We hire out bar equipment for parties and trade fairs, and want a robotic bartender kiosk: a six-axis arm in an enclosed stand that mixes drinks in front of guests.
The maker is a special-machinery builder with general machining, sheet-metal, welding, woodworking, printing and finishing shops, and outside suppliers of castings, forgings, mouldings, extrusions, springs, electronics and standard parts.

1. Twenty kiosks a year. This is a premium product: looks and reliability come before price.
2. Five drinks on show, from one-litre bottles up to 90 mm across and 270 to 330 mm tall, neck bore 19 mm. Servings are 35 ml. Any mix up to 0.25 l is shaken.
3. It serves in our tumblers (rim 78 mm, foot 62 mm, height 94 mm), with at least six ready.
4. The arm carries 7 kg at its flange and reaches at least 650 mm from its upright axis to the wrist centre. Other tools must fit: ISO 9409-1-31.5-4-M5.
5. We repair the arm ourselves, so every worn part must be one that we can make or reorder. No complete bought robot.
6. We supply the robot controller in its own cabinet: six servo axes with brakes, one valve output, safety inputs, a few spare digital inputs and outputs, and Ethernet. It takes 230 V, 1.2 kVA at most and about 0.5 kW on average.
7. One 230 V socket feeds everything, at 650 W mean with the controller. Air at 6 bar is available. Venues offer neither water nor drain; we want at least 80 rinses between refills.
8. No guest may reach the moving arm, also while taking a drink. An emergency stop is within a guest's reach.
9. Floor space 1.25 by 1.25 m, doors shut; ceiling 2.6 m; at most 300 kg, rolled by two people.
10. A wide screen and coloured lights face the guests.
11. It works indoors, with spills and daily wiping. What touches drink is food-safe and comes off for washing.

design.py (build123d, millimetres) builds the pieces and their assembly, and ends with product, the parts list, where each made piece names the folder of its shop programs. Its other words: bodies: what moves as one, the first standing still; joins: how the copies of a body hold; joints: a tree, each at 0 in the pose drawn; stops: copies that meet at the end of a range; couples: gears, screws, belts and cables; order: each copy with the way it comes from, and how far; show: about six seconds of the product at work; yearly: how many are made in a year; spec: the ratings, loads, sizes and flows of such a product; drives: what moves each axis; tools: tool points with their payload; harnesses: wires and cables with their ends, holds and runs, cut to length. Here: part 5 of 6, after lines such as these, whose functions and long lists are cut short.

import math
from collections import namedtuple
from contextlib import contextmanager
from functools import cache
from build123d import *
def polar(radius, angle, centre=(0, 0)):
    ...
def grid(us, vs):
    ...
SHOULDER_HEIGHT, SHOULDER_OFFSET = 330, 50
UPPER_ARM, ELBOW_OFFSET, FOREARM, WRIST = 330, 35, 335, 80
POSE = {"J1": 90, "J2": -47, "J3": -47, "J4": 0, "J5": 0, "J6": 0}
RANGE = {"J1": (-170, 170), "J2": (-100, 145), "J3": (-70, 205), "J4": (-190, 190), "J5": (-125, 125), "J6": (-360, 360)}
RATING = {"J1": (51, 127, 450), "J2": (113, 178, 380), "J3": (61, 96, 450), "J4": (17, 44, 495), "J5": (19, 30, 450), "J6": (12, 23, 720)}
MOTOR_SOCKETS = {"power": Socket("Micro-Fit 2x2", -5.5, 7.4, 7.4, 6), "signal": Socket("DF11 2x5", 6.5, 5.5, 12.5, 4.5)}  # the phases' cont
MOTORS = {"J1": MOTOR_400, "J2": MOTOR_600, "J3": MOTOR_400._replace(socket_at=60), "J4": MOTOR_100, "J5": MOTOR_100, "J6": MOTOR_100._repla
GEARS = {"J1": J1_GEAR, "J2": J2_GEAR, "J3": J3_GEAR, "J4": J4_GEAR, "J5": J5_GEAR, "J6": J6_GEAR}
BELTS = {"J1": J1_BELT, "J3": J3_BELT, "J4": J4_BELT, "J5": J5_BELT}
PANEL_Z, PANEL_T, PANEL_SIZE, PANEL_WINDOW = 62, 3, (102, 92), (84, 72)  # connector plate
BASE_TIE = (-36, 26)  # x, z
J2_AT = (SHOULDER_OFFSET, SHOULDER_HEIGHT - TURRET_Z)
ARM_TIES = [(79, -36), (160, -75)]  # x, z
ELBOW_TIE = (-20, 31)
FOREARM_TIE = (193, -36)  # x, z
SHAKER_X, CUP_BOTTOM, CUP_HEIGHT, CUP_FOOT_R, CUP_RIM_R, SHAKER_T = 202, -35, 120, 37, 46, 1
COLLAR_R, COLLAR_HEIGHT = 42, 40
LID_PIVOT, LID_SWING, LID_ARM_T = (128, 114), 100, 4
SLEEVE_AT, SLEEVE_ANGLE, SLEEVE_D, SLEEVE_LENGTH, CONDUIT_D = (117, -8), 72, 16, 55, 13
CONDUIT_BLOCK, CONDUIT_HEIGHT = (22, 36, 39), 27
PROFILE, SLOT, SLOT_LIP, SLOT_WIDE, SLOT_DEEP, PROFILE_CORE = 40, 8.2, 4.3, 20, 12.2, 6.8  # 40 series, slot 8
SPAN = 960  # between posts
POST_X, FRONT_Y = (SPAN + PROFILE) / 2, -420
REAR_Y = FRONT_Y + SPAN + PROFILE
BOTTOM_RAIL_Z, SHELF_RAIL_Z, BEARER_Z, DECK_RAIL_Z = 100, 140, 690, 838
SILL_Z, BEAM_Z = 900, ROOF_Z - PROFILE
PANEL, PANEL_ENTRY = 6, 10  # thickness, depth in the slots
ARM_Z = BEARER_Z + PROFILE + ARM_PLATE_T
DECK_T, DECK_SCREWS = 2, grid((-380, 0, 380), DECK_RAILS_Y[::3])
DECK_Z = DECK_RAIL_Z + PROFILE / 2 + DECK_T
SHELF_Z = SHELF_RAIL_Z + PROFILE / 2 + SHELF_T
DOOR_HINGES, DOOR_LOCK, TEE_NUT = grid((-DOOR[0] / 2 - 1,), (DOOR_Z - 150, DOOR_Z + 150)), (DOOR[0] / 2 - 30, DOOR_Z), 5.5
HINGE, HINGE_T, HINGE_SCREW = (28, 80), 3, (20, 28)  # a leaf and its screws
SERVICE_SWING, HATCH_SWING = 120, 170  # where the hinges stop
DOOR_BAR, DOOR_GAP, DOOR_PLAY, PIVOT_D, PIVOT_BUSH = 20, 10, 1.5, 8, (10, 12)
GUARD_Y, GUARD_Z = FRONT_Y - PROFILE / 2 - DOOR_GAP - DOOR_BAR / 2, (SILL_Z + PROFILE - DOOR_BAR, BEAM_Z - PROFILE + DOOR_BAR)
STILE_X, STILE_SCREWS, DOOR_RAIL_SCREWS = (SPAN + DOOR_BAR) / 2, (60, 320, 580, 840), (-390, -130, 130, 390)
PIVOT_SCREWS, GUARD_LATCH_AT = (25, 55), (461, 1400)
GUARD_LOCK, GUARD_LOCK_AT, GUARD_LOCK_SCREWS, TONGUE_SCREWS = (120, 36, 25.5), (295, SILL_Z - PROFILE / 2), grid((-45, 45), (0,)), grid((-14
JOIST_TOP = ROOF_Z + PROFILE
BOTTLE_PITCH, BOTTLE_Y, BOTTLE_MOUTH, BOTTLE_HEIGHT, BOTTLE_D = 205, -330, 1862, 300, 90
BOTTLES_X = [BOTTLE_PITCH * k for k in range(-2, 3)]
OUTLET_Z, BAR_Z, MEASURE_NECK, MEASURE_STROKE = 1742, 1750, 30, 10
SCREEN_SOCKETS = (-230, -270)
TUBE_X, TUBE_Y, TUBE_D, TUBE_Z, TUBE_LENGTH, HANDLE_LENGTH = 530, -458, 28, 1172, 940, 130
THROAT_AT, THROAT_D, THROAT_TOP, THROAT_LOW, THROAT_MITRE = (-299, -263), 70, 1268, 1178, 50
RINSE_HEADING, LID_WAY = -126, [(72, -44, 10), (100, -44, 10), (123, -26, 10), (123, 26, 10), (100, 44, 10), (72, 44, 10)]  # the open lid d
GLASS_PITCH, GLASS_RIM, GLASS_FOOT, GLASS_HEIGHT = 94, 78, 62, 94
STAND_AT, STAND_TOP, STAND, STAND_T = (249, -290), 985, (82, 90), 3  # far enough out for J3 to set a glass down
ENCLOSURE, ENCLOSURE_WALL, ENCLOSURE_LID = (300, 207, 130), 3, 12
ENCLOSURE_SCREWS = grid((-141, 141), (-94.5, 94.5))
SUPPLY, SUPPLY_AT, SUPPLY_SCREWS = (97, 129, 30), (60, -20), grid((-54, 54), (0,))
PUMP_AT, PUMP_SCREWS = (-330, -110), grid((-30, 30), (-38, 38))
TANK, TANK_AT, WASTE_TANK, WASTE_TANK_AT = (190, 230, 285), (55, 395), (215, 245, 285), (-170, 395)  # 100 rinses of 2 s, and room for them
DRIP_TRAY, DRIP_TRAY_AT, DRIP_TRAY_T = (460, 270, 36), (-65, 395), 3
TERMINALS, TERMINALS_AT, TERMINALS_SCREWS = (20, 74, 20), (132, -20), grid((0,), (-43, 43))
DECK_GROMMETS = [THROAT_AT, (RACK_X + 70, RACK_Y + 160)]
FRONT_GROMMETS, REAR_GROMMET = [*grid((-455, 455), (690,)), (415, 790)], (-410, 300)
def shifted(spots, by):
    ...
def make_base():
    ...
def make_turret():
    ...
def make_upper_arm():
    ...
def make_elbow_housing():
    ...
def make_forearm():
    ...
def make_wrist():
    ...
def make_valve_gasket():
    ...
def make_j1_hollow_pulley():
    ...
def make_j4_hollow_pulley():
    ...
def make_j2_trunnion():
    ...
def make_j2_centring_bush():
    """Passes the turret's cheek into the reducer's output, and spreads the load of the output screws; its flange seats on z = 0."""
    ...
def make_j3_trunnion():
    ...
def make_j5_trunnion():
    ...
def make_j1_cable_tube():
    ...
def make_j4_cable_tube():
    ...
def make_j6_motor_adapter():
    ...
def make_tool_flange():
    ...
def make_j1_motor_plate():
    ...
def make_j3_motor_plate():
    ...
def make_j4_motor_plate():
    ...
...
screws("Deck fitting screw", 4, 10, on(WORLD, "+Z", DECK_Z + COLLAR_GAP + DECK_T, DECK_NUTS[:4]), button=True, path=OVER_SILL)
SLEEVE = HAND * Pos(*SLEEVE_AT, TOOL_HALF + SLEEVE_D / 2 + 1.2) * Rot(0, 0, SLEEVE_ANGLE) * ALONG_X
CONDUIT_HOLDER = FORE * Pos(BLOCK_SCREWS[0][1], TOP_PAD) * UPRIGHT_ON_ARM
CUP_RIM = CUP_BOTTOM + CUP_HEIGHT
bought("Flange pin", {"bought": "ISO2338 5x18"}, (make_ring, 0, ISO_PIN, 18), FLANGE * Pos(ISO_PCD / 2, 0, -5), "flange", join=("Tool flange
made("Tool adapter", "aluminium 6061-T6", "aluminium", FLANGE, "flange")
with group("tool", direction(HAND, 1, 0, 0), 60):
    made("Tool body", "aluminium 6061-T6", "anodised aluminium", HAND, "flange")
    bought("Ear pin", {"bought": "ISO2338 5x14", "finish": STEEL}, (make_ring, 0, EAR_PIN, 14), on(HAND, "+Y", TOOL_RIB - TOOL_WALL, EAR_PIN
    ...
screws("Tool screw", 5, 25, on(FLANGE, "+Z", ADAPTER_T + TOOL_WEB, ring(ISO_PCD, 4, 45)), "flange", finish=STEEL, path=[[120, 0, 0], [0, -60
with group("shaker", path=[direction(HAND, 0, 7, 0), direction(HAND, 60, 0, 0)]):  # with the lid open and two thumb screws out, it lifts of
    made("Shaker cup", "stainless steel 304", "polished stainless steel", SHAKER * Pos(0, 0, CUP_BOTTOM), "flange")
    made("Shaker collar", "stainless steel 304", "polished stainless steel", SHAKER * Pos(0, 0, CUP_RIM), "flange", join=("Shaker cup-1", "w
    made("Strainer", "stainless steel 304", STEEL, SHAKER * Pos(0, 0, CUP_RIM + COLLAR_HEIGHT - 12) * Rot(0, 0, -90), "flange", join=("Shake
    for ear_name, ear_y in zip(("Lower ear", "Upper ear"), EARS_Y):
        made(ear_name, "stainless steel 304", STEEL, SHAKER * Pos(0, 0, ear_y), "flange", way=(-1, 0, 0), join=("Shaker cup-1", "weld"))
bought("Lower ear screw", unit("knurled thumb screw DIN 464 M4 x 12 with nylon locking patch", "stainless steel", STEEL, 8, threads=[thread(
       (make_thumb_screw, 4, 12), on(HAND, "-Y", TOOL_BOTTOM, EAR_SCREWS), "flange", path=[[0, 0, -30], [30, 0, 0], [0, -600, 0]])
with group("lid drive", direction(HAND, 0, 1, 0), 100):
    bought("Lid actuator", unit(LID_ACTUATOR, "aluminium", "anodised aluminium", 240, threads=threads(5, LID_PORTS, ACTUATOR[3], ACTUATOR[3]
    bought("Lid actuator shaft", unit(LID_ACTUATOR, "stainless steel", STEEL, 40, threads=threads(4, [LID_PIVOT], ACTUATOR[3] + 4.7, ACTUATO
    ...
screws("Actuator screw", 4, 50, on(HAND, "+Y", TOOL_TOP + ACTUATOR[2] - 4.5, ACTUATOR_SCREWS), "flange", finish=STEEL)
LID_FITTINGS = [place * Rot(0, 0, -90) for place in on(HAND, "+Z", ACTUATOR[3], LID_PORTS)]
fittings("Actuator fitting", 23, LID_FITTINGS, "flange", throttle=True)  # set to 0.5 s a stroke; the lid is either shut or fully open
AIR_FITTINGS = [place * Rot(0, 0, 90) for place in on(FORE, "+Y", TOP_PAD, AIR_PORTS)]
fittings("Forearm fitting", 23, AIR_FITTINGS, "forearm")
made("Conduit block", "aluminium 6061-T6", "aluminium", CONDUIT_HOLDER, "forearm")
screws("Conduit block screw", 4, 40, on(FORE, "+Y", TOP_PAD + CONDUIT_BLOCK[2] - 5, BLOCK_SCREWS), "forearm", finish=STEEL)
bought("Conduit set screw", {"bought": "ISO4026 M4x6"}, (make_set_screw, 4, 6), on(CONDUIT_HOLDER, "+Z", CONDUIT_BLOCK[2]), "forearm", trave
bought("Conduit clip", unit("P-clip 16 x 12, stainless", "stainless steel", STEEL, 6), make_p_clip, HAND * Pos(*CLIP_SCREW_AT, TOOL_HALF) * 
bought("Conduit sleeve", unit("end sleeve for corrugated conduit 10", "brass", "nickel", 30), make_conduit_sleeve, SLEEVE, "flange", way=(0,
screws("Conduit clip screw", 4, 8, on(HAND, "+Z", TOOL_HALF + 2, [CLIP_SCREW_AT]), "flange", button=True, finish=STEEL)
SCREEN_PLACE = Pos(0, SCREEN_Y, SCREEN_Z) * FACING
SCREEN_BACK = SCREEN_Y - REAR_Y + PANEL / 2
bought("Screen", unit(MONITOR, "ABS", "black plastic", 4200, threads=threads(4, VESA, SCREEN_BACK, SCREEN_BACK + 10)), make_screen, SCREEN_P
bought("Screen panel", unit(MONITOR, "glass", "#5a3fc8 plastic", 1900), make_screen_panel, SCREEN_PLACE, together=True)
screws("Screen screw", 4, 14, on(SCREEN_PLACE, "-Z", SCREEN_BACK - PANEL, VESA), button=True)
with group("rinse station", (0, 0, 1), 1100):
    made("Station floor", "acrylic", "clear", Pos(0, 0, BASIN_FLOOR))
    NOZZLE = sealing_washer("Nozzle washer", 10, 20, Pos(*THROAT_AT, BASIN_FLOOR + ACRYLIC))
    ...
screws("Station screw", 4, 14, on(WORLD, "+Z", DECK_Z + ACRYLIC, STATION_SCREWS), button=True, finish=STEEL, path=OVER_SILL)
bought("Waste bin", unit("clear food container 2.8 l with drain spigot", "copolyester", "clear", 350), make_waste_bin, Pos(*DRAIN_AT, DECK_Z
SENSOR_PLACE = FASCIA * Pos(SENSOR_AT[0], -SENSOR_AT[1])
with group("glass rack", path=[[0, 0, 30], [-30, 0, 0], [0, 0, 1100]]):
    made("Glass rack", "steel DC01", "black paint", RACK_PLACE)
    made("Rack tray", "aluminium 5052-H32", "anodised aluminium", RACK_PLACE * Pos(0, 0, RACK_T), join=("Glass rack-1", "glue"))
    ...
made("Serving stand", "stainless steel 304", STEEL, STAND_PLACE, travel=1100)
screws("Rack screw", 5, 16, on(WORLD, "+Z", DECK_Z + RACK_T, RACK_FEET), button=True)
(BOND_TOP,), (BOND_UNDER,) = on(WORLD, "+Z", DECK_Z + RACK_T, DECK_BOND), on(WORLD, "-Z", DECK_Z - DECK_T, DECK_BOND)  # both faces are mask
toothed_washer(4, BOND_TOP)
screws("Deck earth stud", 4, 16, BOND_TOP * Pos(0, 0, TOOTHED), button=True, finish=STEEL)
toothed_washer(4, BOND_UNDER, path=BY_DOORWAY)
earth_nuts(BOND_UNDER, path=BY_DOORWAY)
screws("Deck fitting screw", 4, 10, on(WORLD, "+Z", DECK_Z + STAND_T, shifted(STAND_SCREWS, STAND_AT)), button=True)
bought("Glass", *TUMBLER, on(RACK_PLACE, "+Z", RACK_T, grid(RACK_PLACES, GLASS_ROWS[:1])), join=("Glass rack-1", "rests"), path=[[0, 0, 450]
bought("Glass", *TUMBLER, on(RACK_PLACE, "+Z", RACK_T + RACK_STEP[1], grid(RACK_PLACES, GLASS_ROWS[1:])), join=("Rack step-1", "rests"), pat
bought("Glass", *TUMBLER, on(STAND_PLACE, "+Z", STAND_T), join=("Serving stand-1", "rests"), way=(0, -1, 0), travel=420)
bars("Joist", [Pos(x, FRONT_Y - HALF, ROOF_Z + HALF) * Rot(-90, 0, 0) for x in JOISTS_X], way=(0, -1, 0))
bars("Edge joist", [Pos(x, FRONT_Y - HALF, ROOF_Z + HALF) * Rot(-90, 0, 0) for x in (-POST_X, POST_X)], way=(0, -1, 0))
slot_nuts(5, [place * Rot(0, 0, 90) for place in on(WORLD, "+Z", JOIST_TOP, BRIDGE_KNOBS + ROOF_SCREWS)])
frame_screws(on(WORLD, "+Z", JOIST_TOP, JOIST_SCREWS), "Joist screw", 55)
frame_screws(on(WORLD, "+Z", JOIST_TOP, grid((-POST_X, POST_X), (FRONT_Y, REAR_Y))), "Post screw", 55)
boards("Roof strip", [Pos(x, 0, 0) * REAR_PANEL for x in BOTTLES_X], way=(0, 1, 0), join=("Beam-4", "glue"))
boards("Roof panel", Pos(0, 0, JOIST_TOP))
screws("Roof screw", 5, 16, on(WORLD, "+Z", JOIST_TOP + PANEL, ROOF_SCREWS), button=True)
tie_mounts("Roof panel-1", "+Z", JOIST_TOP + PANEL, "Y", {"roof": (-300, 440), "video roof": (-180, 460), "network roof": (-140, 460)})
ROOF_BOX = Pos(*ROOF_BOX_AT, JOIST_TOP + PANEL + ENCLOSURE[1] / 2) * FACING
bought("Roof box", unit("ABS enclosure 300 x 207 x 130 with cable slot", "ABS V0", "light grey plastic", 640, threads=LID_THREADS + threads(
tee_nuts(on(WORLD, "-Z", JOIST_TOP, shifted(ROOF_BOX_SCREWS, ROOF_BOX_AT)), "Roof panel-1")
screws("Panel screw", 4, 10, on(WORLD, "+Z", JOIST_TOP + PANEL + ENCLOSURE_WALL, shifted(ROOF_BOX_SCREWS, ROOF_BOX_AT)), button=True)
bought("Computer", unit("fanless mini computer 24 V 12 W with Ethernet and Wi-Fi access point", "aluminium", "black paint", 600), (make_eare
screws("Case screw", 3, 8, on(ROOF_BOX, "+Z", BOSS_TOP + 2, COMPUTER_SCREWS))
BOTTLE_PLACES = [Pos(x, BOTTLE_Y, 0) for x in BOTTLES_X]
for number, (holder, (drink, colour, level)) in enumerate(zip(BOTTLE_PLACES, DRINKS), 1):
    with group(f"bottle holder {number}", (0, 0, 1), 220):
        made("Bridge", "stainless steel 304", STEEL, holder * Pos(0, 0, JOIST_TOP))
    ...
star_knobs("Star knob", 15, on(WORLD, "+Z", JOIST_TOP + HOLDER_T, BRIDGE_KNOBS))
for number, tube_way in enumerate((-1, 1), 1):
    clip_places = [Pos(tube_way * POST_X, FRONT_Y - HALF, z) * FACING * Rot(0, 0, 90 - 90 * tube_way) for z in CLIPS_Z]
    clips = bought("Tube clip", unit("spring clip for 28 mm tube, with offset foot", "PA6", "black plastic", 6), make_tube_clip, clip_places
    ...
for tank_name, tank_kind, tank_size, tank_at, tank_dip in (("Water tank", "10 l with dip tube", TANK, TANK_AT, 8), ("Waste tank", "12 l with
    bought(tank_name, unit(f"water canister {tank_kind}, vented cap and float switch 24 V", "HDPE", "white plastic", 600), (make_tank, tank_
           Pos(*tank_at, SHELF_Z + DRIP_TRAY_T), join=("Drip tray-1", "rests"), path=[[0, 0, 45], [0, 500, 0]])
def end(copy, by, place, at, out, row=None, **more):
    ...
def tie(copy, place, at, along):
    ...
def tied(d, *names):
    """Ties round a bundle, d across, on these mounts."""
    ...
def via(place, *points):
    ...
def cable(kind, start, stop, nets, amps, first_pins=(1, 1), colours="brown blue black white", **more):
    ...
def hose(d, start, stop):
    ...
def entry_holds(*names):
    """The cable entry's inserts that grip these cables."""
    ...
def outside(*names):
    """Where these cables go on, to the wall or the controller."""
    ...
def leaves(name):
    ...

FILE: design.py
def through_deck(copy, at):
    return {"deck": {"by": copy, "at": [*at, DECK_Z - DECK_T / 2], "along": [0, 0, 1]}}


X, Y, Z = (1, 0, 0), (0, 1, 0), (0, 0, 1)
BACK_X, DOWN = (-1, 0, 0), (0, 0, -1)
SENSOR_COLOURS = "brown black blue"  # IEC 60947-5-2: plus, output, 0 V
TWISTED_PAIR = "2x0.08 twisted pair robot cable with a 600 V FEP jacket"  # brake and cell leads are doubly insulated from the motor phases beside them


def to_motor(axis, hold, lengths, points):
    """The branches to a motor's two plugs."""
    return [[hold, length, *points, f"{axis} {use}"] for use, length in zip(MOTOR_SOCKETS, lengths)]


def arm_harness():
    rear = PANEL_T - 10
    ends = {name: end("Connector plate-1", "M23 37", PANEL_PLACE, (*at, rear), DOWN, drawn=f"{name.title()} socket-1", keyed="keyways at different angles", fitted_in_place=True) for name, at in zip(("power", "signal"), SOCKETS)}
    ends |= {"air": end("Air inlet-1", "fitting", PANEL_PLACE, (*AIR_INLET, rear), DOWN), "cells": {"board": "Battery board-1", "ref": "J2"},
             "earth": end("Earth stud-1", "ring M4", PANEL_PLACE, (*EARTH_STUD, -TOOTHED - EARTH_NUT), Y, DOWN),
             "port": end("Solenoid valve-1", "fitting", FORE, (177, 33, -4), X), "coil": end("Solenoid valve-1", "JST PH 2", FORE, (177, 33, 5), X, Y)}
    wires, cables = [["VALVE+", "signal.25", "coil.1", "AWG28 PTFE orange", 0.05], ["VALVE-", "signal.26", "coil.2", "AWG28 PTFE grey", 0.05]], [hose(4, "air", "port")]
    wires.append(["PE", "power.37", "earth.1", "AWG20 PTFE green-yellow", 0])
    for k, (axis, m) in enumerate(MOTORS.items()):
        case = f"{axis} motor {'brake' if -m.socket_at < motor_levels(m)[0] else 'stator'}-1"
        ends |= {f"{axis} {use}": end(case, s.plug, motor_place(axis), (m.frame.square / 2, s.across, -m.socket_at), X, Z, keyed="labelled with its axis") for use, s in MOTOR_SOCKETS.items()}
        size, signal = "AWG20" if m.amps > 3 else "AWG22" if m.amps > 2 else "AWG26", f"{axis} signal"
        leads = [("U", "red", m.amps), ("V", "white", m.amps), ("W", "black", m.amps), ("PE", "green-yellow", 0)]
        wires += [[f"{axis}_{net}", f"power.{4 * k + pin}", f"{axis} power.{pin}", f"{size} PTFE 600 V {colour}", amps] for pin, (net, colour, amps) in enumerate(leads, 1)]
        cables.append(cable(TWISTED_PAIR, "power", signal, f"{axis}_BRAKE+ {axis}_BRAKE-", 0.3, (2 * k + 25, 9), d=1.8))
        cables.append(cable(TWISTED_PAIR, "cells", signal, "VBAT GND", 0.001, (2 * k + 1, 5), d=1.8))
        cables.append(cable("4x0.08 screened robot cable", "signal", signal, f"{axis}_5V {axis}_0V {axis}_DATA+ {axis}_DATA-", 0.1, (4 * k + 1, 1), d=2.6))  # its screen ends on pin 7
    holds = {"fan": {"at": point(BASE, -92, 40, 45), "along": direction(BASE, *X)}, "base": tie("Base-1", BASE, (BASE_TIE[0], 22, BASE_TIE[1] + 9.5), (0.85, -0.5, 0.1)),
             "hub": tie("Upper arm-1", ARM, (ARM_TIES[0][0] + 11, 0, ARM_TIES[0][1] - 9), X), "cheek": tie("Upper arm-1", ARM, (ARM_TIES[1][0] + 11, 0, ARM_TIES[1][1] + 8), X),
             "elbow": tie("Elbow housing-1", ELBOW, (ELBOW_TIE[0] + 8.5, ELBOW_TIE[1] - 2, -22), (0.1, 0.45, 0.9)), "fore": tie("Forearm-1", FORE, (FOREARM_TIE[0] + 11, 0, FOREARM_TIE[1] - 7.5), X), **tied(11, "turret")}
    runs = [["power", 95, "fan"], ["signal", 85, "fan"], ["cells", 80, "fan"], ["earth", 110, "fan"], ["air", 110, *via(BASE, (-140, 10, 42)), "fan"], ["fan", 64, "base"],
            *to_motor("J1", "fan", (130, 130), via(BASE, (-50, 42, 58), (-26, 22, 74))),
            {"via": ["base", 360, *via(BASE, (0, 0, 100), (0, 0, 190)), *via(TURRET, (5, 50, -45), (8, 53, -78)), "turret"], "cover": "braid"},
            ["turret", 330, *via(TURRET, (*polar(26, -90, J2_AT), -98), (*polar(22, 20, J2_AT), -95)), *via(ARM, (12, -26, -76), (30, -8, -56), (55, -4, -45)), "hub"],
            *to_motor("J2", "hub", (145, 150), via(ARM, (120, -14, -22), (95, -10, 2))), *to_motor("J3", "hub", (110, 115), via(ARM, (116, 10, -20), (104, 12, 15))), ["hub", 90, "cheek"],
            ["cheek", 265, *via(ARM, (225, 0, -76), (300, 0, -94), (328, 0, -70)), "elbow"], *to_motor("J4", "elbow", (115, 130), via(ELBOW, (-18, 30, 18), (-25, 0, 32))),
            {"via": ["elbow", 380, *via(FORE, (28, 0, 0), (112, 0, 0), (128, 14, 6), (137, 2, 30), (145, -28, 24), (152, -36, -10), (168, -18, -38)), "fore"], "cover": "braid"},  # a coil in the forearm shares the twist
            *to_motor("J5", "fore", (85, 90), via(FORE, (246, -8, -24))), ["fore", 122, *via(FORE, (236, 20, -24), (205, 33, -4)), "port"], ["fore", 137, *via(FORE, (242, 22, -20), (210, 33, 5)), "coil"],
            *to_motor("J6", "fore", (165, 175), via(FORE, (255, 0, -57), (318, 0, -60), (334, 0, -42)))]
    return {"name": "Arm", "after": "Connector plate screw-4", "ends": ends, "holds": holds, "runs": runs, "wires": wires, "cables": cables}


def battery_leads():
    return {"name": "Battery", "after": "Connector plate screw-4", "runs": [["box", 105, "board"]],
            "ends": {"box": end("Battery box-1", "lead", PANEL_PLACE, (*BATTERY_AT, PANEL_T - 30), DOWN, X), "board": {"board": "Battery board-1", "ref": "J1"}},
            "wires": [["CELLS", "box.1", "board.1", "AWG26 red", 0.01], ["GND", "box.2", "board.2", "AWG26 black", 0.01]]}


def tool_hoses():
    # The loop serves J5 -92 to 90 with J6 -180 to 75, which holds all the kiosk's work; the controller keeps the wrist to that while the tool is on
    ends = {}
    for k, (port, lid_port) in enumerate(zip(AIR_FITTINGS, LID_FITTINGS), 1):
        ends |= {f"valve{k}": end(f"Forearm fitting-{k}", "fitting", port, (11, 0, 23), X), f"lid{k}": end(f"Actuator fitting-{k}", "fitting", lid_port, (11, 0, 23), X)}
    holds = {"block": {"by": "Conduit block-1", "at": point(CONDUIT_HOLDER, 0, 0, CONDUIT_HEIGHT), "along": direction(CONDUIT_HOLDER, *X)},
             "sleeve": {"by": "Conduit sleeve-1", "at": point(SLEEVE, 0, 0, -SLEEVE_LENGTH / 2), "along": direction(SLEEVE, *Z)}}
    loop = via(HAND, (-70, 68, 35), (-30, 30, 85), (-15, -10, 100), (-10, -70, 100), (15, -110, 85), (50, -120, 70), (85, -95, 52))
    runs = [["valve1", 46, "block"], ["valve2", 31, "block"], {"via": ["block", 470, *loop, "sleeve"], "cover": "conduit 10"}, ["sleeve", 120, "lid1"], ["sleeve", 123, "lid2"]]
    return {"name": "Tool air", "after": "Conduit clip screw-1", "ends": ends, "holds": holds, "runs": runs, "cables": [hose(4, f"valve{k}", f"lid{k}") for k in (1, 2)]}


def supply_harnesses():
    top, last = ELECTRIC_BOX * Pos(*SUPPLY_AT, BOSS_TOP + SUPPLY[2]), "Frame earth screw-1"
    poles = (("L", "brown", 1), ("N", "blue", 4), ("PE", "green-yellow", 7))  # and each one's first terminal
    mains = {"name": "Mains", "after": "Earth nut-4", "holds": tied(3.8, "earth") | tied(2.6, "bond low", "bond high"),
             "runs": [["inlet", 135, "block"], ["block", 85, "supply"], ["block", 190, "outlet"], ["block", 250, *via(ELECTRIC_BOX, (140, 0, BOX_OUTLET_Z), (165, 0, BOX_OUTLET_Z)), "earth", 165, "frame"],
                      ["earth", 200, "bond low", 300, "bond high", 365, [SPAN / 2 - 20, 275, BEARER_Z - 30], "deck"]],
             "ends": {"inlet": end("Mains inlet-1", "spade 4.8", MAINS_INLET, (0, 0, -22), DOWN, X, pitch=10), "supply": end("Power supply-1", "ferrule", top, (25, 35, 0), Z, X, pitch=9.5),
                      "block": end("Terminal block-1", "ferrule", ELECTRIC_BOX, (*TERMINALS_AT, BOSS_TOP + TERMINALS[2]), Z, Y, pitch=6),
                      "outlet": end("Controller outlet-1", "spade 4.8", MAINS_OUTLET, (0, 0, -22), DOWN, X, pitch=10), "frame": end("Frame earth screw-1", "ring M5", EARTH_POINT, (0, 0, TOOTHED), BACK_X, Z),
                      "deck": end("Deck earth stud-1", "ring M4", BOND_UNDER, (0, 0, TOOTHED + EARTH_NUT), X, Z)},
             "wires": [[net, f"{other}.{k}", f"block.{first + step}", f"1 mm2 {colour}", amps * (net != "PE")]
                       for step, (other, amps) in enumerate((("inlet", 5.9), ("supply", 0.7), ("outlet", 5.2))) for k, (net, colour, first) in enumerate(poles, 1)]
             + [["PE", f"block.{pin}", f"{metal}.1", "1 mm2 green-yellow", 0] for pin, metal in ((10, "frame"), (11, "deck"))]}
    low = {"name": "24 V", "after": last, "runs": [["supply", 90, "board"]],
           "ends": {"supply": end("Power supply-1", "ferrule", top, (-30, 35, 0), Z, X, pitch=9.5), "board": {"board": "Output board-1", "ref": "J1"}},
           "wires": [["SUPPLY", "supply.1", "board.1", "AWG18 red", 4.7], ["GND", "supply.2", "board.2", "AWG18 black", 4.7]]}
    leads = [{"name": name, "after": WIRED, "holds": entry_holds(way), "runs": [["plug", length, *leaves(way)]], "ends": {"plug": plug} | outside(way), "cables": [{"kind": "3x1 cable", "from": "plug", "to": f"{way} out", "amps": amps}]}
             for name, way, plug, length, amps in (("Mains lead", "mains", end("Mains inlet-1", "C13", MAINS_INLET, (-9, 0, 2), Z, X), 480, 5.9),
                                                   ("Controller lead", "outlet", end("Controller outlet-1", "C13", MAINS_OUTLET, (0, 0, 2), Z, X), 485, 5.2))]
    return [mains, low, *leads]


def front_harness():
    ends = {ref: {"board": "Output board-1", "ref": ref, "keyed": "the lights' plugs may be swapped"} for ref in ("J6", "J7", "J8")}
    ends["pump"] = end("Rinse pump-1", "lead", WORLD, (PUMP_AT[0] + 70, PUMP_AT[1], SHELF_Z + 31), X, Y)
    runs = [["J6", 65, "box"], ["J7", 80, "box"], ["J8", 100, "box"], ["box", 170, *via(ELECTRIC_BOX, (-160, 0, BOX_OUTLET_Z)), "shelf front"], ["shelf front", 150, "to pump", 195, "pump"], ["shelf front", 395, "front panel"]]
    for k, (side, way, length) in enumerate((("left", -1, 595), ("right", 1, 555))):
        x, z = FRONT_GROMMETS[k]
        ends[side] = end(f"Light tube handle-{k + 1}", "barrel", WORLD, (way * TUBE_X, TUBE_Y, TUBE_Z - HANDLE_LENGTH), DOWN)
        runs.append(["front panel", length, f"{side} inside", 290, [x, FRONT_Y + 22, z - 5], [x, FRONT_Y, z], [x, FRONT_Y - 22, z + 5], f"{side} post", 225, [way * (TUBE_X + 4), TUBE_Y + 4, SILL_Z], side])
    holds = {"box": {"at": point(ELECTRIC_BOX, -135, 0, BOX_OUTLET_Z), "along": list(BACK_X)}} | tied(9.6, "shelf front") | tied(7.9, "front panel") | tied(4.6, "to pump", "left inside", "right inside", "left post", "right post")
    return {"name": "Lights and pump", "after": WIRED, "ends": ends, "holds": holds, "runs": runs,
            "cables": [cable("2x0.34 cable", "J6", "left", "+24V LIGHTS", 0.6), cable("2x0.34 cable", "J7", "right", "+24V LIGHTS", 0.6), cable("2x0.34 cable", "J8", "pump", "+24V PUMP", 1)]}


def screen_socket(k, by):
    return end("Screen-1", by, SCREEN_PLACE, (SCREEN_SOCKETS[k], 0, SCREEN_BACK), DOWN, X)


def computer_socket(y, by):
    return end("Computer-1", by, ROOF_BOX, (COMPUTER_SCREWS[0][0] + COMPUTER[0] / 2, y, BOSS_TOP + 28), X, Y)


def rear_harness():
    refs = ("J2", "J3", "J4", "J5")
    ends = {ref: {"board": "Output board-1", "ref": ref, "fitted_in_place": True, "keyed": "screen and computer may be swapped"} for ref in refs}
    ends |= {"screen": screen_socket(1, "barrel"), "computer": computer_socket(-40, "barrel"), "lamps": {"board": "Lamp board-1", "ref": "J1"}} | outside("signals")
    x, z = REAR_GROMMET
    runs = [[ref, length, "box"] for ref, length in zip(refs, (85, 85, 85, 95))] + [
        ["box", 125, *via(ELECTRIC_BOX, (-60, 112, BOX_OUTLET_Z)), "shelf rear"], ["shelf rear", 495, *leaves("signals")],
        ["shelf rear", 440, "side low", 260, "side high", 320, "deck", 130, "rack", 225, "lamps"],
        ["shelf rear", 315, "before tray", 425, [-340, 235, SHELF_Z + 10], "beside tray", 410, [x, REAR_Y - 30, z - 8], [x, REAR_Y, z], [x, REAR_Y + 26, z + 12], "rear low", 324, "rear high", 325, [x, REAR_Y + 26, SILL_Z], "wall low", 365, "wall high"],
        ["wall high", 260, "screen"], ["wall high", 294, "wall top", 435, [x, REAR_Y + 28, BEAM_Z], [x + 30, REAR_Y, JOIST_TOP + 25], "roof", 355, *via(ROOF_BOX, (95, -40, 0)), "computer"]]
    holds = {"box": {"at": point(ELECTRIC_BOX, -60, 85, BOX_OUTLET_Z), "along": list(Y)}} | tied(11, "shelf rear") | tied(4.6, "side low", "side high", "rack", "wall top", "roof")
    holds |= entry_holds("signals") | through_deck("Deck grommet-1", DECK_GROMMETS[1]) | tied(7.9, "before tray", "beside tray", "rear low", "rear high", "wall low", "wall high")
    return {"name": "Screen and rack", "after": WIRED, "ends": ends, "holds": holds, "runs": runs,
            "cables": [cable("2x0.34 cable", "J2", "screen", "MEDIA_24V GND", 1.9), cable("2x0.34 cable", "J3", "computer", "MEDIA_24V GND", 0.5),
                       cable("3x0.25 cable", "J4", "lamps", "RACK_FUSED GLASS GND", 0.05, colours=SENSOR_COLOURS), cable("4x0.25 cable", "J5", "signals out", "LIGHTS_ON PUMP_ON GLASS GND", 0.01)]}


def single_leads():
    video = {"name": "Video", "after": WIRED, "ends": {"screen": screen_socket(0, "HDMI"), "computer": computer_socket(0, "HDMI")}, "holds": tied(5, "video wall", "video roof"),
             "runs": [["screen", 170, "video wall", 365, [-205, REAR_Y + 28, BEAM_Z], [-200, REAR_Y, JOIST_TOP + 25], "video roof", 355, *via(ROOF_BOX, (105, 0, 0)), "computer"]],
             "cables": [{"kind": "HDMI cable", "d": 5, "from": "screen", "to": "computer"}]}
    network = {"name": "Network", "after": WIRED, "ends": {"computer": computer_socket(32, "RJ45"), "controller": {"by": "open", "at": [-120, REAR_Y + 40, SILL_Z - PROFILE], "out": list(Z)}},
               "holds": tied(5.5, "network roof", "network 1", "network 2", "network 3"), "cables": [{"kind": "Cat6 cable", "d": 5.5, "from": "computer", "to": "controller"}],
               "runs": [["computer", 385, *via(ROOF_BOX, (118, 5, 0)), "network roof", 365, [-130, REAR_Y, JOIST_TOP + 25], [-120, REAR_Y + 28, BEAM_Z], "network 1", 355, "network 2", 355, "network 3", 180, "controller"]]}
    (x, z), circuits = FRONT_GROMMETS[2], ("stop", "reset", "lock")
    stop = {"name": "Stop circuit", "after": WIRED, "holds": tied(10.8, "stop front", "stop rear") | entry_holds(*circuits),
            "ends": {"stop": end("Emergency stop button-1", "screw", STOP_BUTTON, (0, 0, -50), DOWN, X), "reset": end("Reset button-1", "screw", RESET_BUTTON, (0, 0, -50), DOWN, X),
                     "lock": end("Guard lock-1", "M12 8", SILL_LOCK, (GUARD_LOCK[0] / 2, 0, 13), X)} | outside(*circuits),
            "runs": [["stop", 240, "stop front"], ["reset", 300, "stop front"], ["lock", 480, [x + 15, FRONT_Y - 45, z + 30], [x, FRONT_Y, z], [x + 5, FRONT_Y + 40, z - 20], "stop front"], ["stop front", 415, "stop rear"],
                     *(["stop rear", length, *leaves(name)] for name, length in zip(circuits, (465, 455, 450)))],
            "cables": [cable("4x0.25 cable", "stop", "stop out", "STOP_11 STOP_12 STOP_21 STOP_22", 0.1), cable("2x0.25 cable", "reset", "reset out", "RESET_13 RESET_14", 0.01),
                       cable("8x0.25 cable", "lock", "lock out", "UNLOCK SAFE_24V GUARD_1 GUARD_2 SHUT LOCKED SAFE_0V UNLOCK_0V", 0.25, colours="white brown green yellow grey pink blue red")]}
    tanks = {"water": ("Water tank-1", Pos(*TANK_AT, SHELF_Z + DRIP_TRAY_T + TANK[2])), "waste": ("Waste tank-1", Pos(*WASTE_TANK_AT, SHELF_Z + DRIP_TRAY_T + WASTE_TANK[2]))}
    levels = {"name": "Float switches", "after": "Waste tank-1", "ends": {name: end(copy, "M8 3", cap, (20, 0, 0), Z, keyed="labelled with its canister") for name, (copy, cap) in tanks.items()} | outside(*tanks),
              "holds": tied(7.2, "levels") | entry_holds(*tanks), "runs": [["water", 445, "levels", 210, *leaves("water")], ["waste", 655, "levels", 185, *leaves("waste")]],
              "cables": [cable("2x0.25 cable", name, f"{name} out", f"{name.upper()}_24V {name.upper()}_OK", 0.01) for name in tanks]}
    sensor = {"name": "Glass sensor", "after": "Sensor screw-2", "ends": {"sensor": end("Glass sensor-1", "lead", SENSOR_PLACE, (0, 0, 0), DOWN, X), "board": {"board": "Lamp board-1", "ref": "J2", "fitted_in_place": True}},
              "runs": [["sensor", 100, "board"]], "cables": [cable("3x0.14 cable", "sensor", "board", "RACK_24V GLASS GND", 0.03, colours=SENSOR_COLOURS)]}
    pump = Pos(PUMP_AT[0] - 50, PUMP_AT[1], SHELF_Z)
    suction = {"name": "Suction hose", "after": "Waste tank-1", "runs": [["tank", 855, [TANK_AT[0] - 40, 250, 500], [-300, 60, SHELF_Z + 30], "pump"]], "cables": [hose(8, "tank", "pump")],
               "ends": {"tank": end("Water tank-1", "fitting", tanks["water"][1], (0, 0, 0), Z), "pump": end("Rinse pump-1", "fitting", pump, (0, 30, 33), Y)}}
    pressure = {"name": "Rinse hose", "after": WIRED, "holds": through_deck("Hose grommet-1", THROAT_AT), "runs": [["pump", 690, [*THROAT_AT, BEARER_Z - 60], "deck", 230, "nozzle"]], "cables": [hose(8, "pump", "nozzle")],
                "ends": {"pump": end("Rinse pump-1", "fitting", pump, (0, 0, 64), Z), "nozzle": end("Rinse nozzle-1", "fitting", NOZZLE, (0, 0, -28), DOWN)}}
    waste = {"name": "Waste hose", "after": "Waste tank-1", "holds": tied(16, "under Beam-5", "under Beam-6"), "runs": [["drain", 265, "under Beam-5", 380, "under Beam-6", 320, "tank"]], "cables": [hose(16, "drain", "tank")],
             "ends": {"drain": end("Deck drain-1", "fitting", DRAIN, (0, 0, -36), DOWN), "tank": end("Waste tank-1", "fitting", tanks["waste"][1], (0, 0, 0), Z)}}
    return [video, network, stop, levels, sensor, suction, pressure, waste]


WIRED = "Light tube handle-2"  # the kiosk is wired after this step
HARNESSES = [arm_harness(), battery_leads(), tool_hoses(), *supply_harnesses(), front_harness(), rear_harness(), *single_leads()]

# ---------------------------------------------------------------- what is shut last
for box_place, box_path in ((ELECTRIC_BOX, [[0, 0, 200], [-120, 0, 0], [0, 800, 0]]), (ROOF_BOX, [[0, -60, 0], [0, 0, 400]])):
    bought("Enclosure lid", ENCLOSURE_LID_UNIT, make_enclosure_lid, box_place * Pos(0, 0, ENCLOSURE[2]), path=box_path)
    screws("Enclosure screw", 4, 16, on(box_place, "+Z", ENCLOSURE[2] + 7, ENCLOSURE_SCREWS), finish=STEEL, path=box_path)
SERVICE_GRIP, GUARD_GRIP = 2 * PANEL + 0.2, PANEL + DOOR_BAR + DOOR_GAP + HALF - SLOT / 2 + 0.2  # the cams turn behind the rear panel and into the post's slot
SERVICE_HINGES, (SERVICE_LOCK,) = on(REAR_PANEL, "-Z", -PANEL, DOOR_HINGES), on(REAR_PANEL, "-Z", -PANEL, [DOOR_LOCK])
with group("service door", (0, 1, 0), 80):
    boards("Service door", REAR_PANEL * Pos(0, 0, -PANEL), body="service door")
    tee_nuts(on(REAR_PANEL, "+Z", 0, leaf_screws(DOOR_HINGES, 1)), "Service door-1", "service door")
    cam_lock("Service door", SERVICE_LOCK, SERVICE_GRIP)
    hinges("Service door", "PA6", "black plastic", SERVICE_HINGES, PANEL, SERVICE_SWING, "frame", "service door")
    screws("Panel screw", 4, 10, on(REAR_PANEL, "-Z", -PANEL - HINGE_T, leaf_screws(DOOR_HINGES, 1)), "service door", button=True)
screws("Hinge screw", 4, 16, on(REAR_PANEL, "-Z", -PANEL - HINGE_T, leaf_screws(DOOR_HINGES, -1)), button=True)
lock_cam("Service door", SERVICE_LOCK, SERVICE_GRIP, [[0, -880, 0], [0, 0, -390], [0, -300, 0]])

# The hatch rides on the guard door, so the guard lock on the sill closes only when both are shut. Staff open the door with a key.
(HATCH_HINGE,), (GUARD_LATCH,) = on(GUARD, "+Z", PANEL, HATCH_HINGES), on(GUARD, "+Z", PANEL, [GUARD_LATCH_AT])
PIVOT = Pos(-STILE_X, GUARD_Y, 0)
bought("Lower door pivot", unit("door pivot 8 with stop, lower, for slot 8", "zinc", "black paint", 190), (make_door_pivot, 1), PIVOT * Pos(0, 0, GUARD_Z[0] - 1), way=(0, -1, 0))
screws("Guard fitting screw", 5, 16, on(WORLD, "-Y", FRONT_Y - HALF - 6, PIVOT_SPOTS[:2]), button=True)

with group("guard door", path=[[0, 0, 18], [0, -120, 0]]):
    bars("Hinge stile", PIVOT * Pos(0, 0, GUARD_Z[0]), body="guard door")
    door_rails = bars("Door rail", [Pos(-SPAN / 2, GUARD_Y, z) * Rot(0, 90, 0) for z in DOOR_RAILS_Z], body="guard door", join=("Hinge stile-1", "weld"))
    bars("Lock stile", Pos(STILE_X, GUARD_Y, GUARD_Z[0]), body="guard door", way=(1, 0, 0))
    JOINS += [["Lock stile-1", rail, "weld"] for rail in door_rails]
    bought("Pivot bush", unit("flanged plain bush 8 x 10 x 12", "acetal (POM)", "black plastic", 0.7), make_pivot_bush, on(PIVOT, "+Z", GUARD_Z[0]) + on(PIVOT, "-Z", GUARD_Z[1]), "guard door", way=(0, 0, -1), join=("Hinge stile-1", "press"))
    bought("Door buffer", unit(f"self-adhesive rubber buffer 12 x {DOOR_GAP}", "rubber", "black rubber", 1.4), (make_ring, 0, 12, DOOR_GAP),
           on(WORLD, "+Y", GUARD_Y + DOOR_BAR / 2, grid(DOOR_RAILS_Z, (STILE_X,))), "guard door", join=("Lock stile-1", "glue"))
    made("Front guard", "PC", "clear", GUARD, "guard door")
    screws("Pane screw", 4, 14, on(GUARD, "+Z", PANEL, PANE_SCREWS), "guard door", button=True)
    cam_lock("Guard door", GUARD_LATCH, GUARD_GRIP)
bought("Upper door pivot", unit("door pivot 8 with stop, upper, for slot 8", "zinc", "black paint", 190), (make_door_pivot, -1), PIVOT * Pos(0, 0, GUARD_Z[1] + 1 + DOOR_PLAY), path=[[0, 0, 18], [0, -120, 0]])
screws("Guard fitting screw", 5, 16, on(WORLD, "-Y", FRONT_Y - HALF - 6, PIVOT_SPOTS[2:]), button=True)
lock_cam("Guard door", GUARD_LATCH, GUARD_GRIP, [[-210, 0, 0], [0, 0, -300], [0, -200, 0]])


def hatch_hinge_screws(way, body, **how):
    spots = leaf_screws(HATCH_HINGES, way)
    screws("Hinge screw", 4, 16, on(GUARD, "+Z", PANEL + HINGE_T, spots), body, button=True)
    bought("Hinge nut", {"bought": "ISO10511 M4"}, (make_lock_nut, 4, 7, 5), on(GUARD, "-Z", 0, spots), body, travel=15, **how)


with group("hatch", (0, -1, 0), 80):
    made("Serving hatch", "PC", "clear", GUARD, "hatch")
    bought("Guard lock tongue", unit("coded ball actuator of the guard lock", "stainless steel", "black plastic", 20, threads=threads(4, TONGUE_SCREWS, 0, -4)), make_lock_tongue, GUARD * Pos(*GUARD_LOCK_AT), "hatch", way=(0, 0, -1))
    screws("Panel screw", 4, 10, on(GUARD, "+Z", PANEL, shifted(TONGUE_SCREWS, GUARD_LOCK_AT)), "hatch", button=True)
    hinges("Hatch", "PC", "clear", [HATCH_HINGE], 0, HATCH_SWING, "guard door", "hatch")
    hatch_hinge_screws(1, "hatch")
hatch_hinge_screws(-1, "guard door", path=[[0, 22.5, 0], [0, 0, 1400]])  # by the gap between door and beam; by hand, with the door open


# ================================================================ joints and drives
def hinge(name, fixed, moving, place, way=1, **more):
    return {"name": name, "type": "hinge", "on": fixed, "moves": moving, "at": point(place), "axis": direction(place, 0, 0, way), **more}


JOINTS, COUPLES, DRIVES, STOPS = [], [], [], []
for axis_name, gear in GEARS.items():
    sense = -1 if axis_name in ("J2", "J3", "J5") else 1
    rotor, cam = f"{axis_name} rotor", f"{axis_name} {'input' if axis_name in BELTS else 'rotor'}"
    JOINTS.append(hinge(axis_name, *LINKS[axis_name], GEAR_AT[axis_name] * Pos(0, 0, gear.front - gear.out_t / 2), sense, range=[end - POSE[axis_name] for end in RANGE[axis_name]]))
    JOINTS.append(hinge(rotor, CARRIER[axis_name], rotor, MOTOR_AT[axis_name]))
    COUPLES.append({"follows": cam, "drive": axis_name, "ratio": -gear.ratio, "between": [f"{axis_name} wave generator-1", f"{axis_name} reducer output-1"], "unit": True})
    if axis_name in BELTS:
        JOINTS.append(hinge(cam, CARRIER[axis_name], cam, GEAR_AT[axis_name], sense))
        COUPLES.append({"follows": rotor, "drive": cam, "between": [f"{axis_name} pulley-1", f"{axis_name} hollow pulley-1" if gear.bore else f"{axis_name} input pulley-1"], "belt": f"{axis_name} belt-1"})
    DRIVES.append({"joint": axis_name, "by": [f"{axis_name} motor stator-1", f"{axis_name} motor rotor-1"], **dict(zip(("rated", "peak", "speed"), RATING[axis_name])), "brake": True})
JOINTS.append(hinge("lid", "flange", "lid", HAND * Pos(*LID_PIVOT), range=[0, LID_SWING]))
DRIVES.append({"joint": "lid", "by": ["Lid actuator-1", "Lid actuator shaft-1"], "rated": 1.7, "peak": 1.7, "speed": 200})
for door_name, door_pin, door_lock, door_swing in (("Guard door", PIVOT * Pos(0, 0, GUARD_Z[0]) * FLIP, GUARD_LATCH, 90), ("Service door", SERVICE_HINGES[0] * Pos(0, 0, 4) * FACING, SERVICE_LOCK, SERVICE_SWING)):
    door_body = door_name.lower()
    JOINTS.append(hinge(door_body, "frame", door_body, door_pin, range=[0, door_swing], after={f"{door_body} cam": 90}, holds_by="hand"))
    JOINTS.append(hinge(f"{door_body} cam", door_body, f"{door_body} cam", door_lock, range=[0, 90], holds_by=[f"{door_name} lock-1", f"{door_name} lock plug-1"]))
JOINTS.append(hinge("hatch", "guard door", "hatch", HATCH_HINGE * Pos(0, 0, 4) * FACING, range=[0, HATCH_SWING], holds_by="hand"))
STOPS += [{"joint": "guard door", "at": 0, "between": ["Door buffer-1", "Post-3"]}, {"joint": "guard door", "at": 90, "between": ["Front guard-1", "Lower door pivot-1"]},
          {"joint": "hatch", "at": 0, "between": ["Serving hatch-1", "Door rail-1"]}, {"joint": "service door", "at": 0, "between": ["Service door-1", "Rear panel-1"]}]
for number, holder in enumerate(BOTTLE_PLACES, 1):
    JOINTS.append({"name": f"measure {number}", "type": "slide", "on": "frame", "moves": f"plunger {number}", "at": point(holder, 0, 0, BAR_Z + 35), "axis": [0, 0, 1], "range": [0, MEASURE_STROKE]})
    STOPS += [{"joint": f"measure {number}", "at": end, "between": [f"Measure plunger-{number}", f"Measure-{number}"]} for end in (0, MEASURE_STROKE)]


RIM = (SHAKER_X, CUP_RIM + COLLAR_HEIGHT, 0)


def reach(x, y, z, heading=None, roll=0, swing=0, spot=RIM, bend=-1):
    """The joint values that bring a spot of the tool to that place. The shaker is rolled about a level line on that heading (straight out, if none), and the tool swung about the shaker; bend is the sign of J5."""
    tool = Rot(0, 0, math.degrees(math.atan2(y, x)) if heading is None else heading) * Rot(90 + roll, 0, 0) * Rot(0, swing, 0)
    wrist = Vector(x, y, z) - Vector(point(tool, *spot))
    turn, out, up = math.atan2(wrist.Y, wrist.X), math.hypot(wrist.X, wrist.Y) - SHOULDER_OFFSET, wrist.Z - ARM_Z - SHOULDER_HEIGHT
    span, lower = math.hypot(out, up), math.hypot(FOREARM, ELBOW_OFFSET)
    upper = math.atan2(up, out) + math.acos((UPPER_ARM**2 + span**2 - lower**2) / (2 * UPPER_ARM * span))
    fore = math.atan2(up - UPPER_ARM * math.sin(upper), out - UPPER_ARM * math.cos(upper)) - math.atan2(ELBOW_OFFSET, FOREARM)
    hand = (Rot(0, 0, math.degrees(turn)) * FACING * Rot(0, 0, math.degrees(fore))).inverse() * tool
    ahead, behind, lean = Vector(direction(hand, bend, 0, 0)), Vector(direction(hand.inverse(), bend, 0, 0)), math.pi / 2 - upper
    angles = (turn + math.pi / 2, lean, fore + lean, math.atan2(ahead.Z, ahead.Y), bend * math.acos(bend * ahead.X), math.atan2(behind.Z, -behind.Y))
    return {axis: round(math.degrees(angle) - POSE[axis], 2) for axis, angle in zip(POSE, angles)}


def dose(number):
    """Brings the shaker under a bottle, a little short so that the lid's actuator clears the bar, lifts the bar and comes away."""
    x, y, measure = BOTTLES_X[number - 1], BOTTLE_Y + 8, f"measure {number}"
    return [{"move": reach(x, y, BAR_Z - 150) | {"lid": LID_SWING}, "seconds": 0.8}, {"move": reach(x, y, BAR_Z - 0.3), "seconds": 0.4},
            {"move": reach(x, y, BAR_Z + MEASURE_STROKE - 0.3) | {measure: MEASURE_STROKE}, "seconds": 0.25},
            {"move": reach(x, y, BAR_Z - 0.3) | {measure: 0}, "seconds": 0.25}, {"move": reach(x, y, BAR_Z - 150), "seconds": 0.3}]


POUR_HEADING, POUR_SWING, POUR_SHORT, POUR_FALL = -50, -20, 12, 40  # the lip stays short of the glass's middle and just above its rim


def pour(tip, seconds, lift=0):
    """Tips the shaker about its lip."""
    (x, y), (aside, ahead) = polar(POUR_SHORT, POUR_HEADING + 90, STAND_AT), polar(COLLAR_R, -POUR_SWING, (0, SHAKER_X))
    return {"move": reach(x, y, STAND_TOP + GLASS_HEIGHT + POUR_FALL + lift, POUR_HEADING, tip, POUR_SWING, (ahead, RIM[1], aside), 1) | {"lid": LID_SWING}, "seconds": seconds}


def rinse(lift, seconds):
    """Holds the shaker upside down over the throat."""
    return {"move": reach(*THROAT_AT, THROAT_TOP + lift, RINSE_HEADING, -180, bend=1), "seconds": seconds}


CARRY = {"move": reach(0, -310, 1500), "seconds": 0.5}
SHAKE = [{"move": {"J4": 50 * way, "J5": 20 * way, "J6": 30 * way}, "seconds": 0.35} for way in (1, -1, 1)]
SHOW = [{"light": True, "seconds": 0.2}, *dose(4), {"move": reach(230, -230, 1520) | {"lid": 0}, "seconds": 0.5}, *SHAKE,
        pour(40, 0.6, 140), pour(60, 0.25, 40), pour(75, 0.25), pour(90, 0.3), pour(105, 0.3), pour(60, 0.4, 180), CARRY,
        rinse(125, 0.6), rinse(60, 0.2), rinse(30, 0.1), rinse(3, 0.3), rinse(30, 0.2), rinse(60, 0.1), rinse(125, 0.2), CARRY,
        {"move": dict.fromkeys([*POSE, "lid"], 0), "seconds": 0.6}, {"move": {"hatch": 100}, "seconds": 0.5}]

if __name__ == "__main__":
    assembly = Compound(children=[
        *copies("Post", make_post()),  # Post
        *copies("Slot nut M5", shape_of("Slot nut M5")),  # Slot nut M5
        *copies("Shelf side rail", make_shelf_side_rail()),  # Shelf side rail
        *copies("Bearer side rail", make_bearer_side_rail()),  # Bearer side rail
        *copies("Deck side rail", make_deck_side_rail()),  # Deck side rail
        *copies("Rail", make_rail()),  # Rail
        *copies("Frame screw", shape_of("Frame screw")),  # Frame screw
        *copies("Side panel", make_side_panel()),  # Side panel
        *copies("Side strip", make_side_strip()),  # Side strip
        *copies("Side guard", make_side_guard()),  # Side guard
        *copies("Top strip", make_top_strip()),  # Top strip
        *copies("Levelling castor", shape_of("Levelling castor")),  # Levelling castor
        *copies("Beam", make_beam()),  # Beam
        *copies("Slot nut M8", shape_of("Slot nut M8")),  # Slot nut M8
        PLACES["Arm plate"][0] * make_arm_plate(),  # Arm plate-1
        *copies("Foot pin", shape_of("Foot pin")),  # Foot pin
        *copies("Arm plate screw", shape_of("Arm plate screw")),  # Arm plate screw
        PLACES["Shelf"][0] * make_shelf(),  # Shelf-1
        *copies("Shelf screw", shape_of("Shelf screw")),  # Shelf screw
        PLACES["Rinse pump"][0] * shape_of("Rinse pump"),  # Rinse pump-1
        *copies("Shelf tapping screw", shape_of("Shelf tapping screw")),  # Shelf tapping screw
        PLACES["Drip tray"][0] * shape_of("Drip tray"),  # Drip tray-1
        PLACES["Electrical box"][0] * shape_of("Electrical box"),  # Electrical box-1
        PLACES["Power supply"][0] * shape_of("Power supply"),  # Power supply-1
        PLACES["Terminal block"][0] * shape_of("Terminal block"),  # Terminal block-1
        PLACES["Output board"][0] * make_output_board(),  # Output board-1
        *copies("Case screw", shape_of("Case screw")),  # Case screw
        PLACES["Mains inlet"][0] * shape_of("Mains inlet"),  # Mains inlet-1
        PLACES["Controller outlet"][0] * shape_of("Controller outlet"),  # Controller outlet-1
        *copies("Box grommet", shape_of("Box grommet")),  # Box grommet
        *copies("Tie mount", shape_of("Tie mount")),  # Tie mount
        PLACES["Rear panel"][0] * make_rear_panel(),  # Rear panel-1
        *copies("Tee nut", shape_of("Tee nut")),  # Tee nut
        PLACES["Front panel"][0] * make_front_panel(),  # Front panel-1
        PLACES["Back wall"][0] * make_back_wall(),  # Back wall-1
        *copies("Panel grommet", shape_of("Panel grommet")),  # Panel grommet
        PLACES["Cable entry"][0] * shape_of("Cable entry"),  # Cable entry-1
        *copies("Panel screw", shape_of("Panel screw")),  # Panel screw
        PLACES["Emergency stop button"][0] * shape_of("Emergency stop button"),  # Emergency stop button-1
        PLACES["Reset button"][0] * shape_of("Reset button"),  # Reset button-1
        *copies("Stop button nut", shape_of("Stop button nut")),  # Stop button nut
        PLACES["Guard lock"][0] * shape_of("Guard lock"),  # Guard lock-1
        *copies("Guard fitting screw", shape_of("Guard fitting screw")),  # Guard fitting screw
        PLACES["Toothed washer M5"][0] * shape_of("Toothed washer M5"),  # Toothed washer M5-1
        PLACES["Frame earth screw"][0] * shape_of("Frame earth screw"),  # Frame earth screw-1
        PLACES["Deck"][0] * make_deck(),  # Deck-1
        *copies("Clinch nut", shape_of("Clinch nut")),  # Clinch nut
        *copies("Deck screw", shape_of("Deck screw")),  # Deck screw
        PLACES["Hose grommet"][0] * shape_of("Hose grommet"),  # Hose grommet-1
        PLACES["Deck grommet"][0] * shape_of("Deck grommet"),  # Deck grommet-1
        PLACES["Drain washer"][0] * shape_of("Drain washer"),  # Drain washer-1
        PLACES["Deck drain"][0] * shape_of("Deck drain"),  # Deck drain-1
        PLACES["Drain nut"][0] * shape_of("Drain nut"),  # Drain nut-1
        PLACES["Base"][0] * make_base(),  # Base-1
        PLACES["J1 reducer housing"][0] * shape_of("J1 reducer housing"),  # J1 reducer housing-1
        PLACES["J1 reducer output"][0] * shape_of("J1 reducer output"),  # J1 reducer output-1
        PLACES["J1 wave generator"][0] * shape_of("J1 wave generator"),  # J1 wave generator-1
        PLACES["J1 hollow pulley"][0] * make_j1_hollow_pulley(),  # J1 hollow pulley-1
        *copies("J1 pulley screw", shape_of("J1 pulley screw")),  # J1 pulley screw
        *copies("J1 reducer screw", shape_of("J1 reducer screw")),  # J1 reducer screw
        PLACES["J1 motor plate"][0] * make_j1_motor_plate(),  # J1 motor plate-1
        PLACES["J1 motor stator"][0] * shape_of("J1 motor stator"),  # J1 motor stator-1
        PLACES["J1 motor brake"][0] * shape_of("J1 motor brake"),  # J1 motor brake-1
        PLACES["J1 motor encoder"][0] * shape_of("J1 motor encoder"),  # J1 motor encoder-1
        PLACES["J1 motor rotor"][0] * shape_of("J1 motor rotor"),  # J1 motor rotor-1
        *copies("J1 motor screw", shape_of("J1 motor screw")),  # J1 motor screw
        PLACES["J1 pulley"][0] * shape_of("J1 pulley"),  # J1 pulley-1
        *copies("Pulley set screw", shape_of("Pulley set screw")),  # Pulley set screw
        PLACES["J1 belt"][0] * shape_of("J1 belt"),  # J1 belt-1
        *copies("J1 plate screw", shape_of("J1 plate screw")),  # J1 plate screw
        PLACES["J1 stop buffer"][0] * shape_of("J1 stop buffer"),  # J1 stop buffer-1
        PLACES["Turret"][0] * make_turret(),  # Turret-1
        PLACES["J1 lip seal"][0] * shape_of("J1 lip seal"),  # J1 lip seal-1
        PLACES["J1 cable tube"][0] * make_j1_cable_tube(),  # J1 cable tube-1
        *copies("J1 output screw with thread lock", shape_of("J1 output screw with thread lock")),  # J1 output screw with thread lock
        PLACES["Turret sealing cap"][0] * shape_of("Turret sealing cap"),  # Turret sealing cap-1
        PLACES["Upper arm"][0] * make_upper_arm(),  # Upper arm-1
        *copies("Blanking screw", shape_of("Blanking screw")),  # Blanking screw
        PLACES["J2 O-ring"][0] * shape_of("J2 O-ring"),  # J2 O-ring-1
        PLACES["J2 reducer housing"][0] * shape_of("J2 reducer housing"),  # J2 reducer housing-1
        PLACES["J2 reducer output"][0] * shape_of("J2 reducer output"),  # J2 reducer output-1
        PLACES["J2 wave generator"][0] * shape_of("J2 wave generator"),  # J2 wave generator-1
        *copies("J2 reducer screw", shape_of("J2 reducer screw")),  # J2 reducer screw
        PLACES["J2 bearing outer ring"][0] * shape_of("J2 bearing outer ring"),  # J2 bearing outer ring-1
        PLACES["J2 bearing inner ring"][0] * shape_of("J2 bearing inner ring"),  # J2 bearing inner ring-1
        PLACES["J2 bush O-ring"][0] * shape_of("J2 bush O-ring"),  # J2 bush O-ring-1
        PLACES["J2 centring bush"][0] * make_j2_centring_bush(),  # J2 centring bush-1
        *copies("J2 output screw with thread lock", shape_of("J2 output screw with thread lock")),  # J2 output screw with thread lock
        PLACES["J2 motor stator"][0] * shape_of("J2 motor stator"),  # J2 motor stator-1
        PLACES["J2 motor brake"][0] * shape_of("J2 motor brake"),  # J2 motor brake-1
        PLACES["J2 motor encoder"][0] * shape_of("J2 motor encoder"),  # J2 motor encoder-1
        PLACES["J2 motor rotor"][0] * shape_of("J2 motor rotor"),  # J2 motor rotor-1
        *copies("J2 motor screw", shape_of("J2 motor screw")),  # J2 motor screw
        PLACES["J2 cam screw with thread lock"][0] * shape_of("J2 cam screw with thread lock"),  # J2 cam screw with thread lock-1
        PLACES["J2 sealing cap"][0] * shape_of("J2 sealing cap"),  # J2 sealing cap-1
        PLACES["J2 trunnion"][0] * make_j2_trunnion(),  # J2 trunnion-1
        *copies("J2 trunnion screw", shape_of("J2 trunnion screw")),  # J2 trunnion screw
        PLACES["Elbow housing"][0] * make_elbow_housing(),  # Elbow housing-1
        PLACES["J3 bearing outer ring"][0] * shape_of("J3 bearing outer ring"),  # J3 bearing outer ring-1
        PLACES["J3 bearing inner ring"][0] * shape_of("J3 bearing inner ring"),  # J3 bearing inner ring-1
        PLACES["J3 reducer housing"][0] * shape_of("J3 reducer housing"),  # J3 reducer housing-1
        PLACES["J3 reducer output"][0] * shape_of("J3 reducer output"),  # J3 reducer output-1
        PLACES["J3 wave generator"][0] * shape_of("J3 wave generator"),  # J3 wave generator-1
        *copies("J3 reducer screw", shape_of("J3 reducer screw")),  # J3 reducer screw
        *copies("J3 output screw with thread lock", shape_of("J3 output screw with thread lock")),  # J3 output screw with thread lock
        PLACES["J3 trunnion"][0] * make_j3_trunnion(),  # J3 trunnion-1
        *copies("J3 trunnion screw", shape_of("J3 trunnion screw")),  # J3 trunnion screw
        PLACES["J3 motor plate"][0] * make_j3_motor_plate(),  # J3 motor plate-1
        PLACES["J3 motor stator"][0] * shape_of("J3 motor stator"),  # J3 motor stator-1
        PLACES["J3 motor brake"][0] * shape_of("J3 motor brake"),  # J3 motor brake-1
        PLACES["J3 motor encoder"][0] * shape_of("J3 motor encoder"),  # J3 motor encoder-1
        PLACES["J3 motor rotor"][0] * shape_of("J3 motor rotor"),  # J3 motor rotor-1
        *copies("J3 motor screw", shape_of("J3 motor screw")),  # J3 motor screw
        PLACES["J3 pulley"][0] * shape_of("J3 pulley"),  # J3 pulley-1
        PLACES["J3 input pulley"][0] * shape_of("J3 input pulley"),  # J3 input pulley-1
        PLACES["J3 belt"][0] * shape_of("J3 belt"),  # J3 belt-1
        *copies("J3 plate screw", shape_of("J3 plate screw")),  # J3 plate screw
        PLACES["J4 reducer housing"][0] * shape_of("J4 reducer housing"),  # J4 reducer housing-1
        PLACES["J4 reducer output"][0] * shape_of("J4 reducer output"),  # J4 reducer output-1
        PLACES["J4 wave generator"][0] * shape_of("J4 wave generator"),  # J4 wave generator-1
        PLACES["J4 hollow pulley"][0] * make_j4_hollow_pulley(),  # J4 hollow pulley-1
        *copies("J4 pulley screw", shape_of("J4 pulley screw")),  # J4 pulley screw
        *copies("J4 reducer screw", shape_of("J4 reducer screw")),  # J4 reducer screw
        PLACES["J4 motor plate"][0] * make_j4_motor_plate(),  # J4 motor plate-1
        PLACES["J4 motor stator"][0] * shape_of("J4 motor stator"),  # J4 motor stator-1
        PLACES["J4 motor brake"][0] * shape_of("J4 motor brake"),  # J4 motor brake-1
        PLACES["J4 motor encoder"][0] * shape_of("J4 motor encoder"),  # J4 motor encoder-1
        PLACES["J4 motor rotor"][0] * shape_of("J4 motor rotor"),  # J4 motor rotor-1
        *copies("J4 motor screw", shape_of("J4 motor screw")),  # J4 motor screw
        PLACES["J4 pulley"][0] * shape_of("J4 pulley"),  # J4 pulley-1
        PLACES["J4 belt"][0] * shape_of("J4 belt"),  # J4 belt-1
        *copies("J4 plate screw", shape_of("J4 plate screw")),  # J4 plate screw
        PLACES["Forearm"][0] * make_forearm(),  # Forearm-1
        PLACES["J4 lip seal"][0] * shape_of("J4 lip seal"),  # J4 lip seal-1
        PLACES["J4 cable tube"][0] * make_j4_cable_tube(),  # J4 cable tube-1
        *copies("J4 output screw with thread lock", shape_of("J4 output screw with thread lock")),  # J4 output screw with thread lock
        PLACES["Forearm sealing cap"][0] * shape_of("Forearm sealing cap"),  # Forearm sealing cap-1
        PLACES["Solenoid valve"][0] * shape_of("Solenoid valve"),  # Solenoid valve-1

        PLACES["Valve gasket"][0] * make_valve_gasket(),  # Valve gasket-1
        *copies("Valve screw", shape_of("Valve screw")),  # Valve screw
        PLACES["Wrist"][0] * make_wrist(),  # Wrist-1
        PLACES["J5 bearing outer ring"][0] * shape_of("J5 bearing outer ring"),  # J5 bearing outer ring-1
        PLACES["J5 bearing inner ring"][0] * shape_of("J5 bearing inner ring"),  # J5 bearing inner ring-1
        PLACES["J5 reducer housing"][0] * shape_of("J5 reducer housing"),  # J5 reducer housing-1
        PLACES["J5 reducer output"][0] * shape_of("J5 reducer output"),  # J5 reducer output-1
        PLACES["J5 wave generator"][0] * shape_of("J5 wave generator"),  # J5 wave generator-1
        *copies("J5 reducer screw", shape_of("J5 reducer screw")),  # J5 reducer screw
        *copies("J5 output screw with thread lock", shape_of("J5 output screw with thread lock")),  # J5 output screw with thread lock
        PLACES["J5 trunnion"][0] * make_j5_trunnion(),  # J5 trunnion-1
        *copies("J5 trunnion screw", shape_of("J5 trunnion screw")),  # J5 trunnion screw
        PLACES["J5 motor plate"][0] * make_j5_motor_plate(),  # J5 motor plate-1
        PLACES["J5 motor stator"][0] * shape_of("J5 motor stator"),  # J5 motor stator-1
        PLACES["J5 motor brake"][0] * shape_of("J5 motor brake"),  # J5 motor brake-1
        PLACES["J5 motor encoder"][0] * shape_of("J5 motor encoder"),  # J5 motor encoder-1
        PLACES["J5 motor rotor"][0] * shape_of("J5 motor rotor"),  # J5 motor rotor-1
        *copies("J5 motor screw", shape_of("J5 motor screw")),  # J5 motor screw
        PLACES["J5 pulley"][0] * shape_of("J5 pulley"),  # J5 pulley-1
        PLACES["J5 input pulley"][0] * shape_of("J5 input pulley"),  # J5 input pulley-1
        PLACES["J5 belt"][0] * shape_of("J5 belt"),  # J5 belt-1
        *copies("J5 plate screw", shape_of("J5 plate screw")),  # J5 plate screw
        PLACES["J6 motor adapter"][0] * make_j6_motor_adapter(),  # J6 motor adapter-1
        PLACES["J6 motor stator"][0] * shape_of("J6 motor stator"),  # J6 motor stator-1
        PLACES["J6 motor brake"][0] * shape_of("J6 motor brake"),  # J6 motor brake-1
        PLACES["J6 motor encoder"][0] * shape_of("J6 motor encoder"),  # J6 motor encoder-1
        PLACES["J6 motor rotor"][0] * shape_of("J6 motor rotor"),  # J6 motor rotor-1
        *copies("J6 motor screw", shape_of("J6 motor screw")),  # J6 motor screw
        PLACES["J6 O-ring"][0] * shape_of("J6 O-ring"),  # J6 O-ring-1
        PLACES["J6 reducer housing"][0] * shape_of("J6 reducer housing"),  # J6 reducer housing-1
        PLACES["J6 reducer output"][0] * shape_of("J6 reducer output"),  # J6 reducer output-1
        PLACES["J6 wave generator"][0] * shape_of("J6 wave generator"),  # J6 wave generator-1
        *copies("J6 reducer screw", shape_of("J6 reducer screw")),  # J6 reducer screw
        PLACES["J6 cam screw with thread lock"][0] * shape_of("J6 cam screw with thread lock"),  # J6 cam screw with thread lock-1
        PLACES["Tool flange"][0] * make_tool_flange(),  # Tool flange-1
        *copies("J6 output screw with thread lock", shape_of("J6 output screw with thread lock")),  # J6 output screw with thread lock
        PLACES["Tie saddle"][0] * shape_of("Tie saddle"),  # Tie saddle-1
        PLACES["Tie saddle screw"][0] * shape_of("Tie saddle screw"),  # Tie saddle screw-1
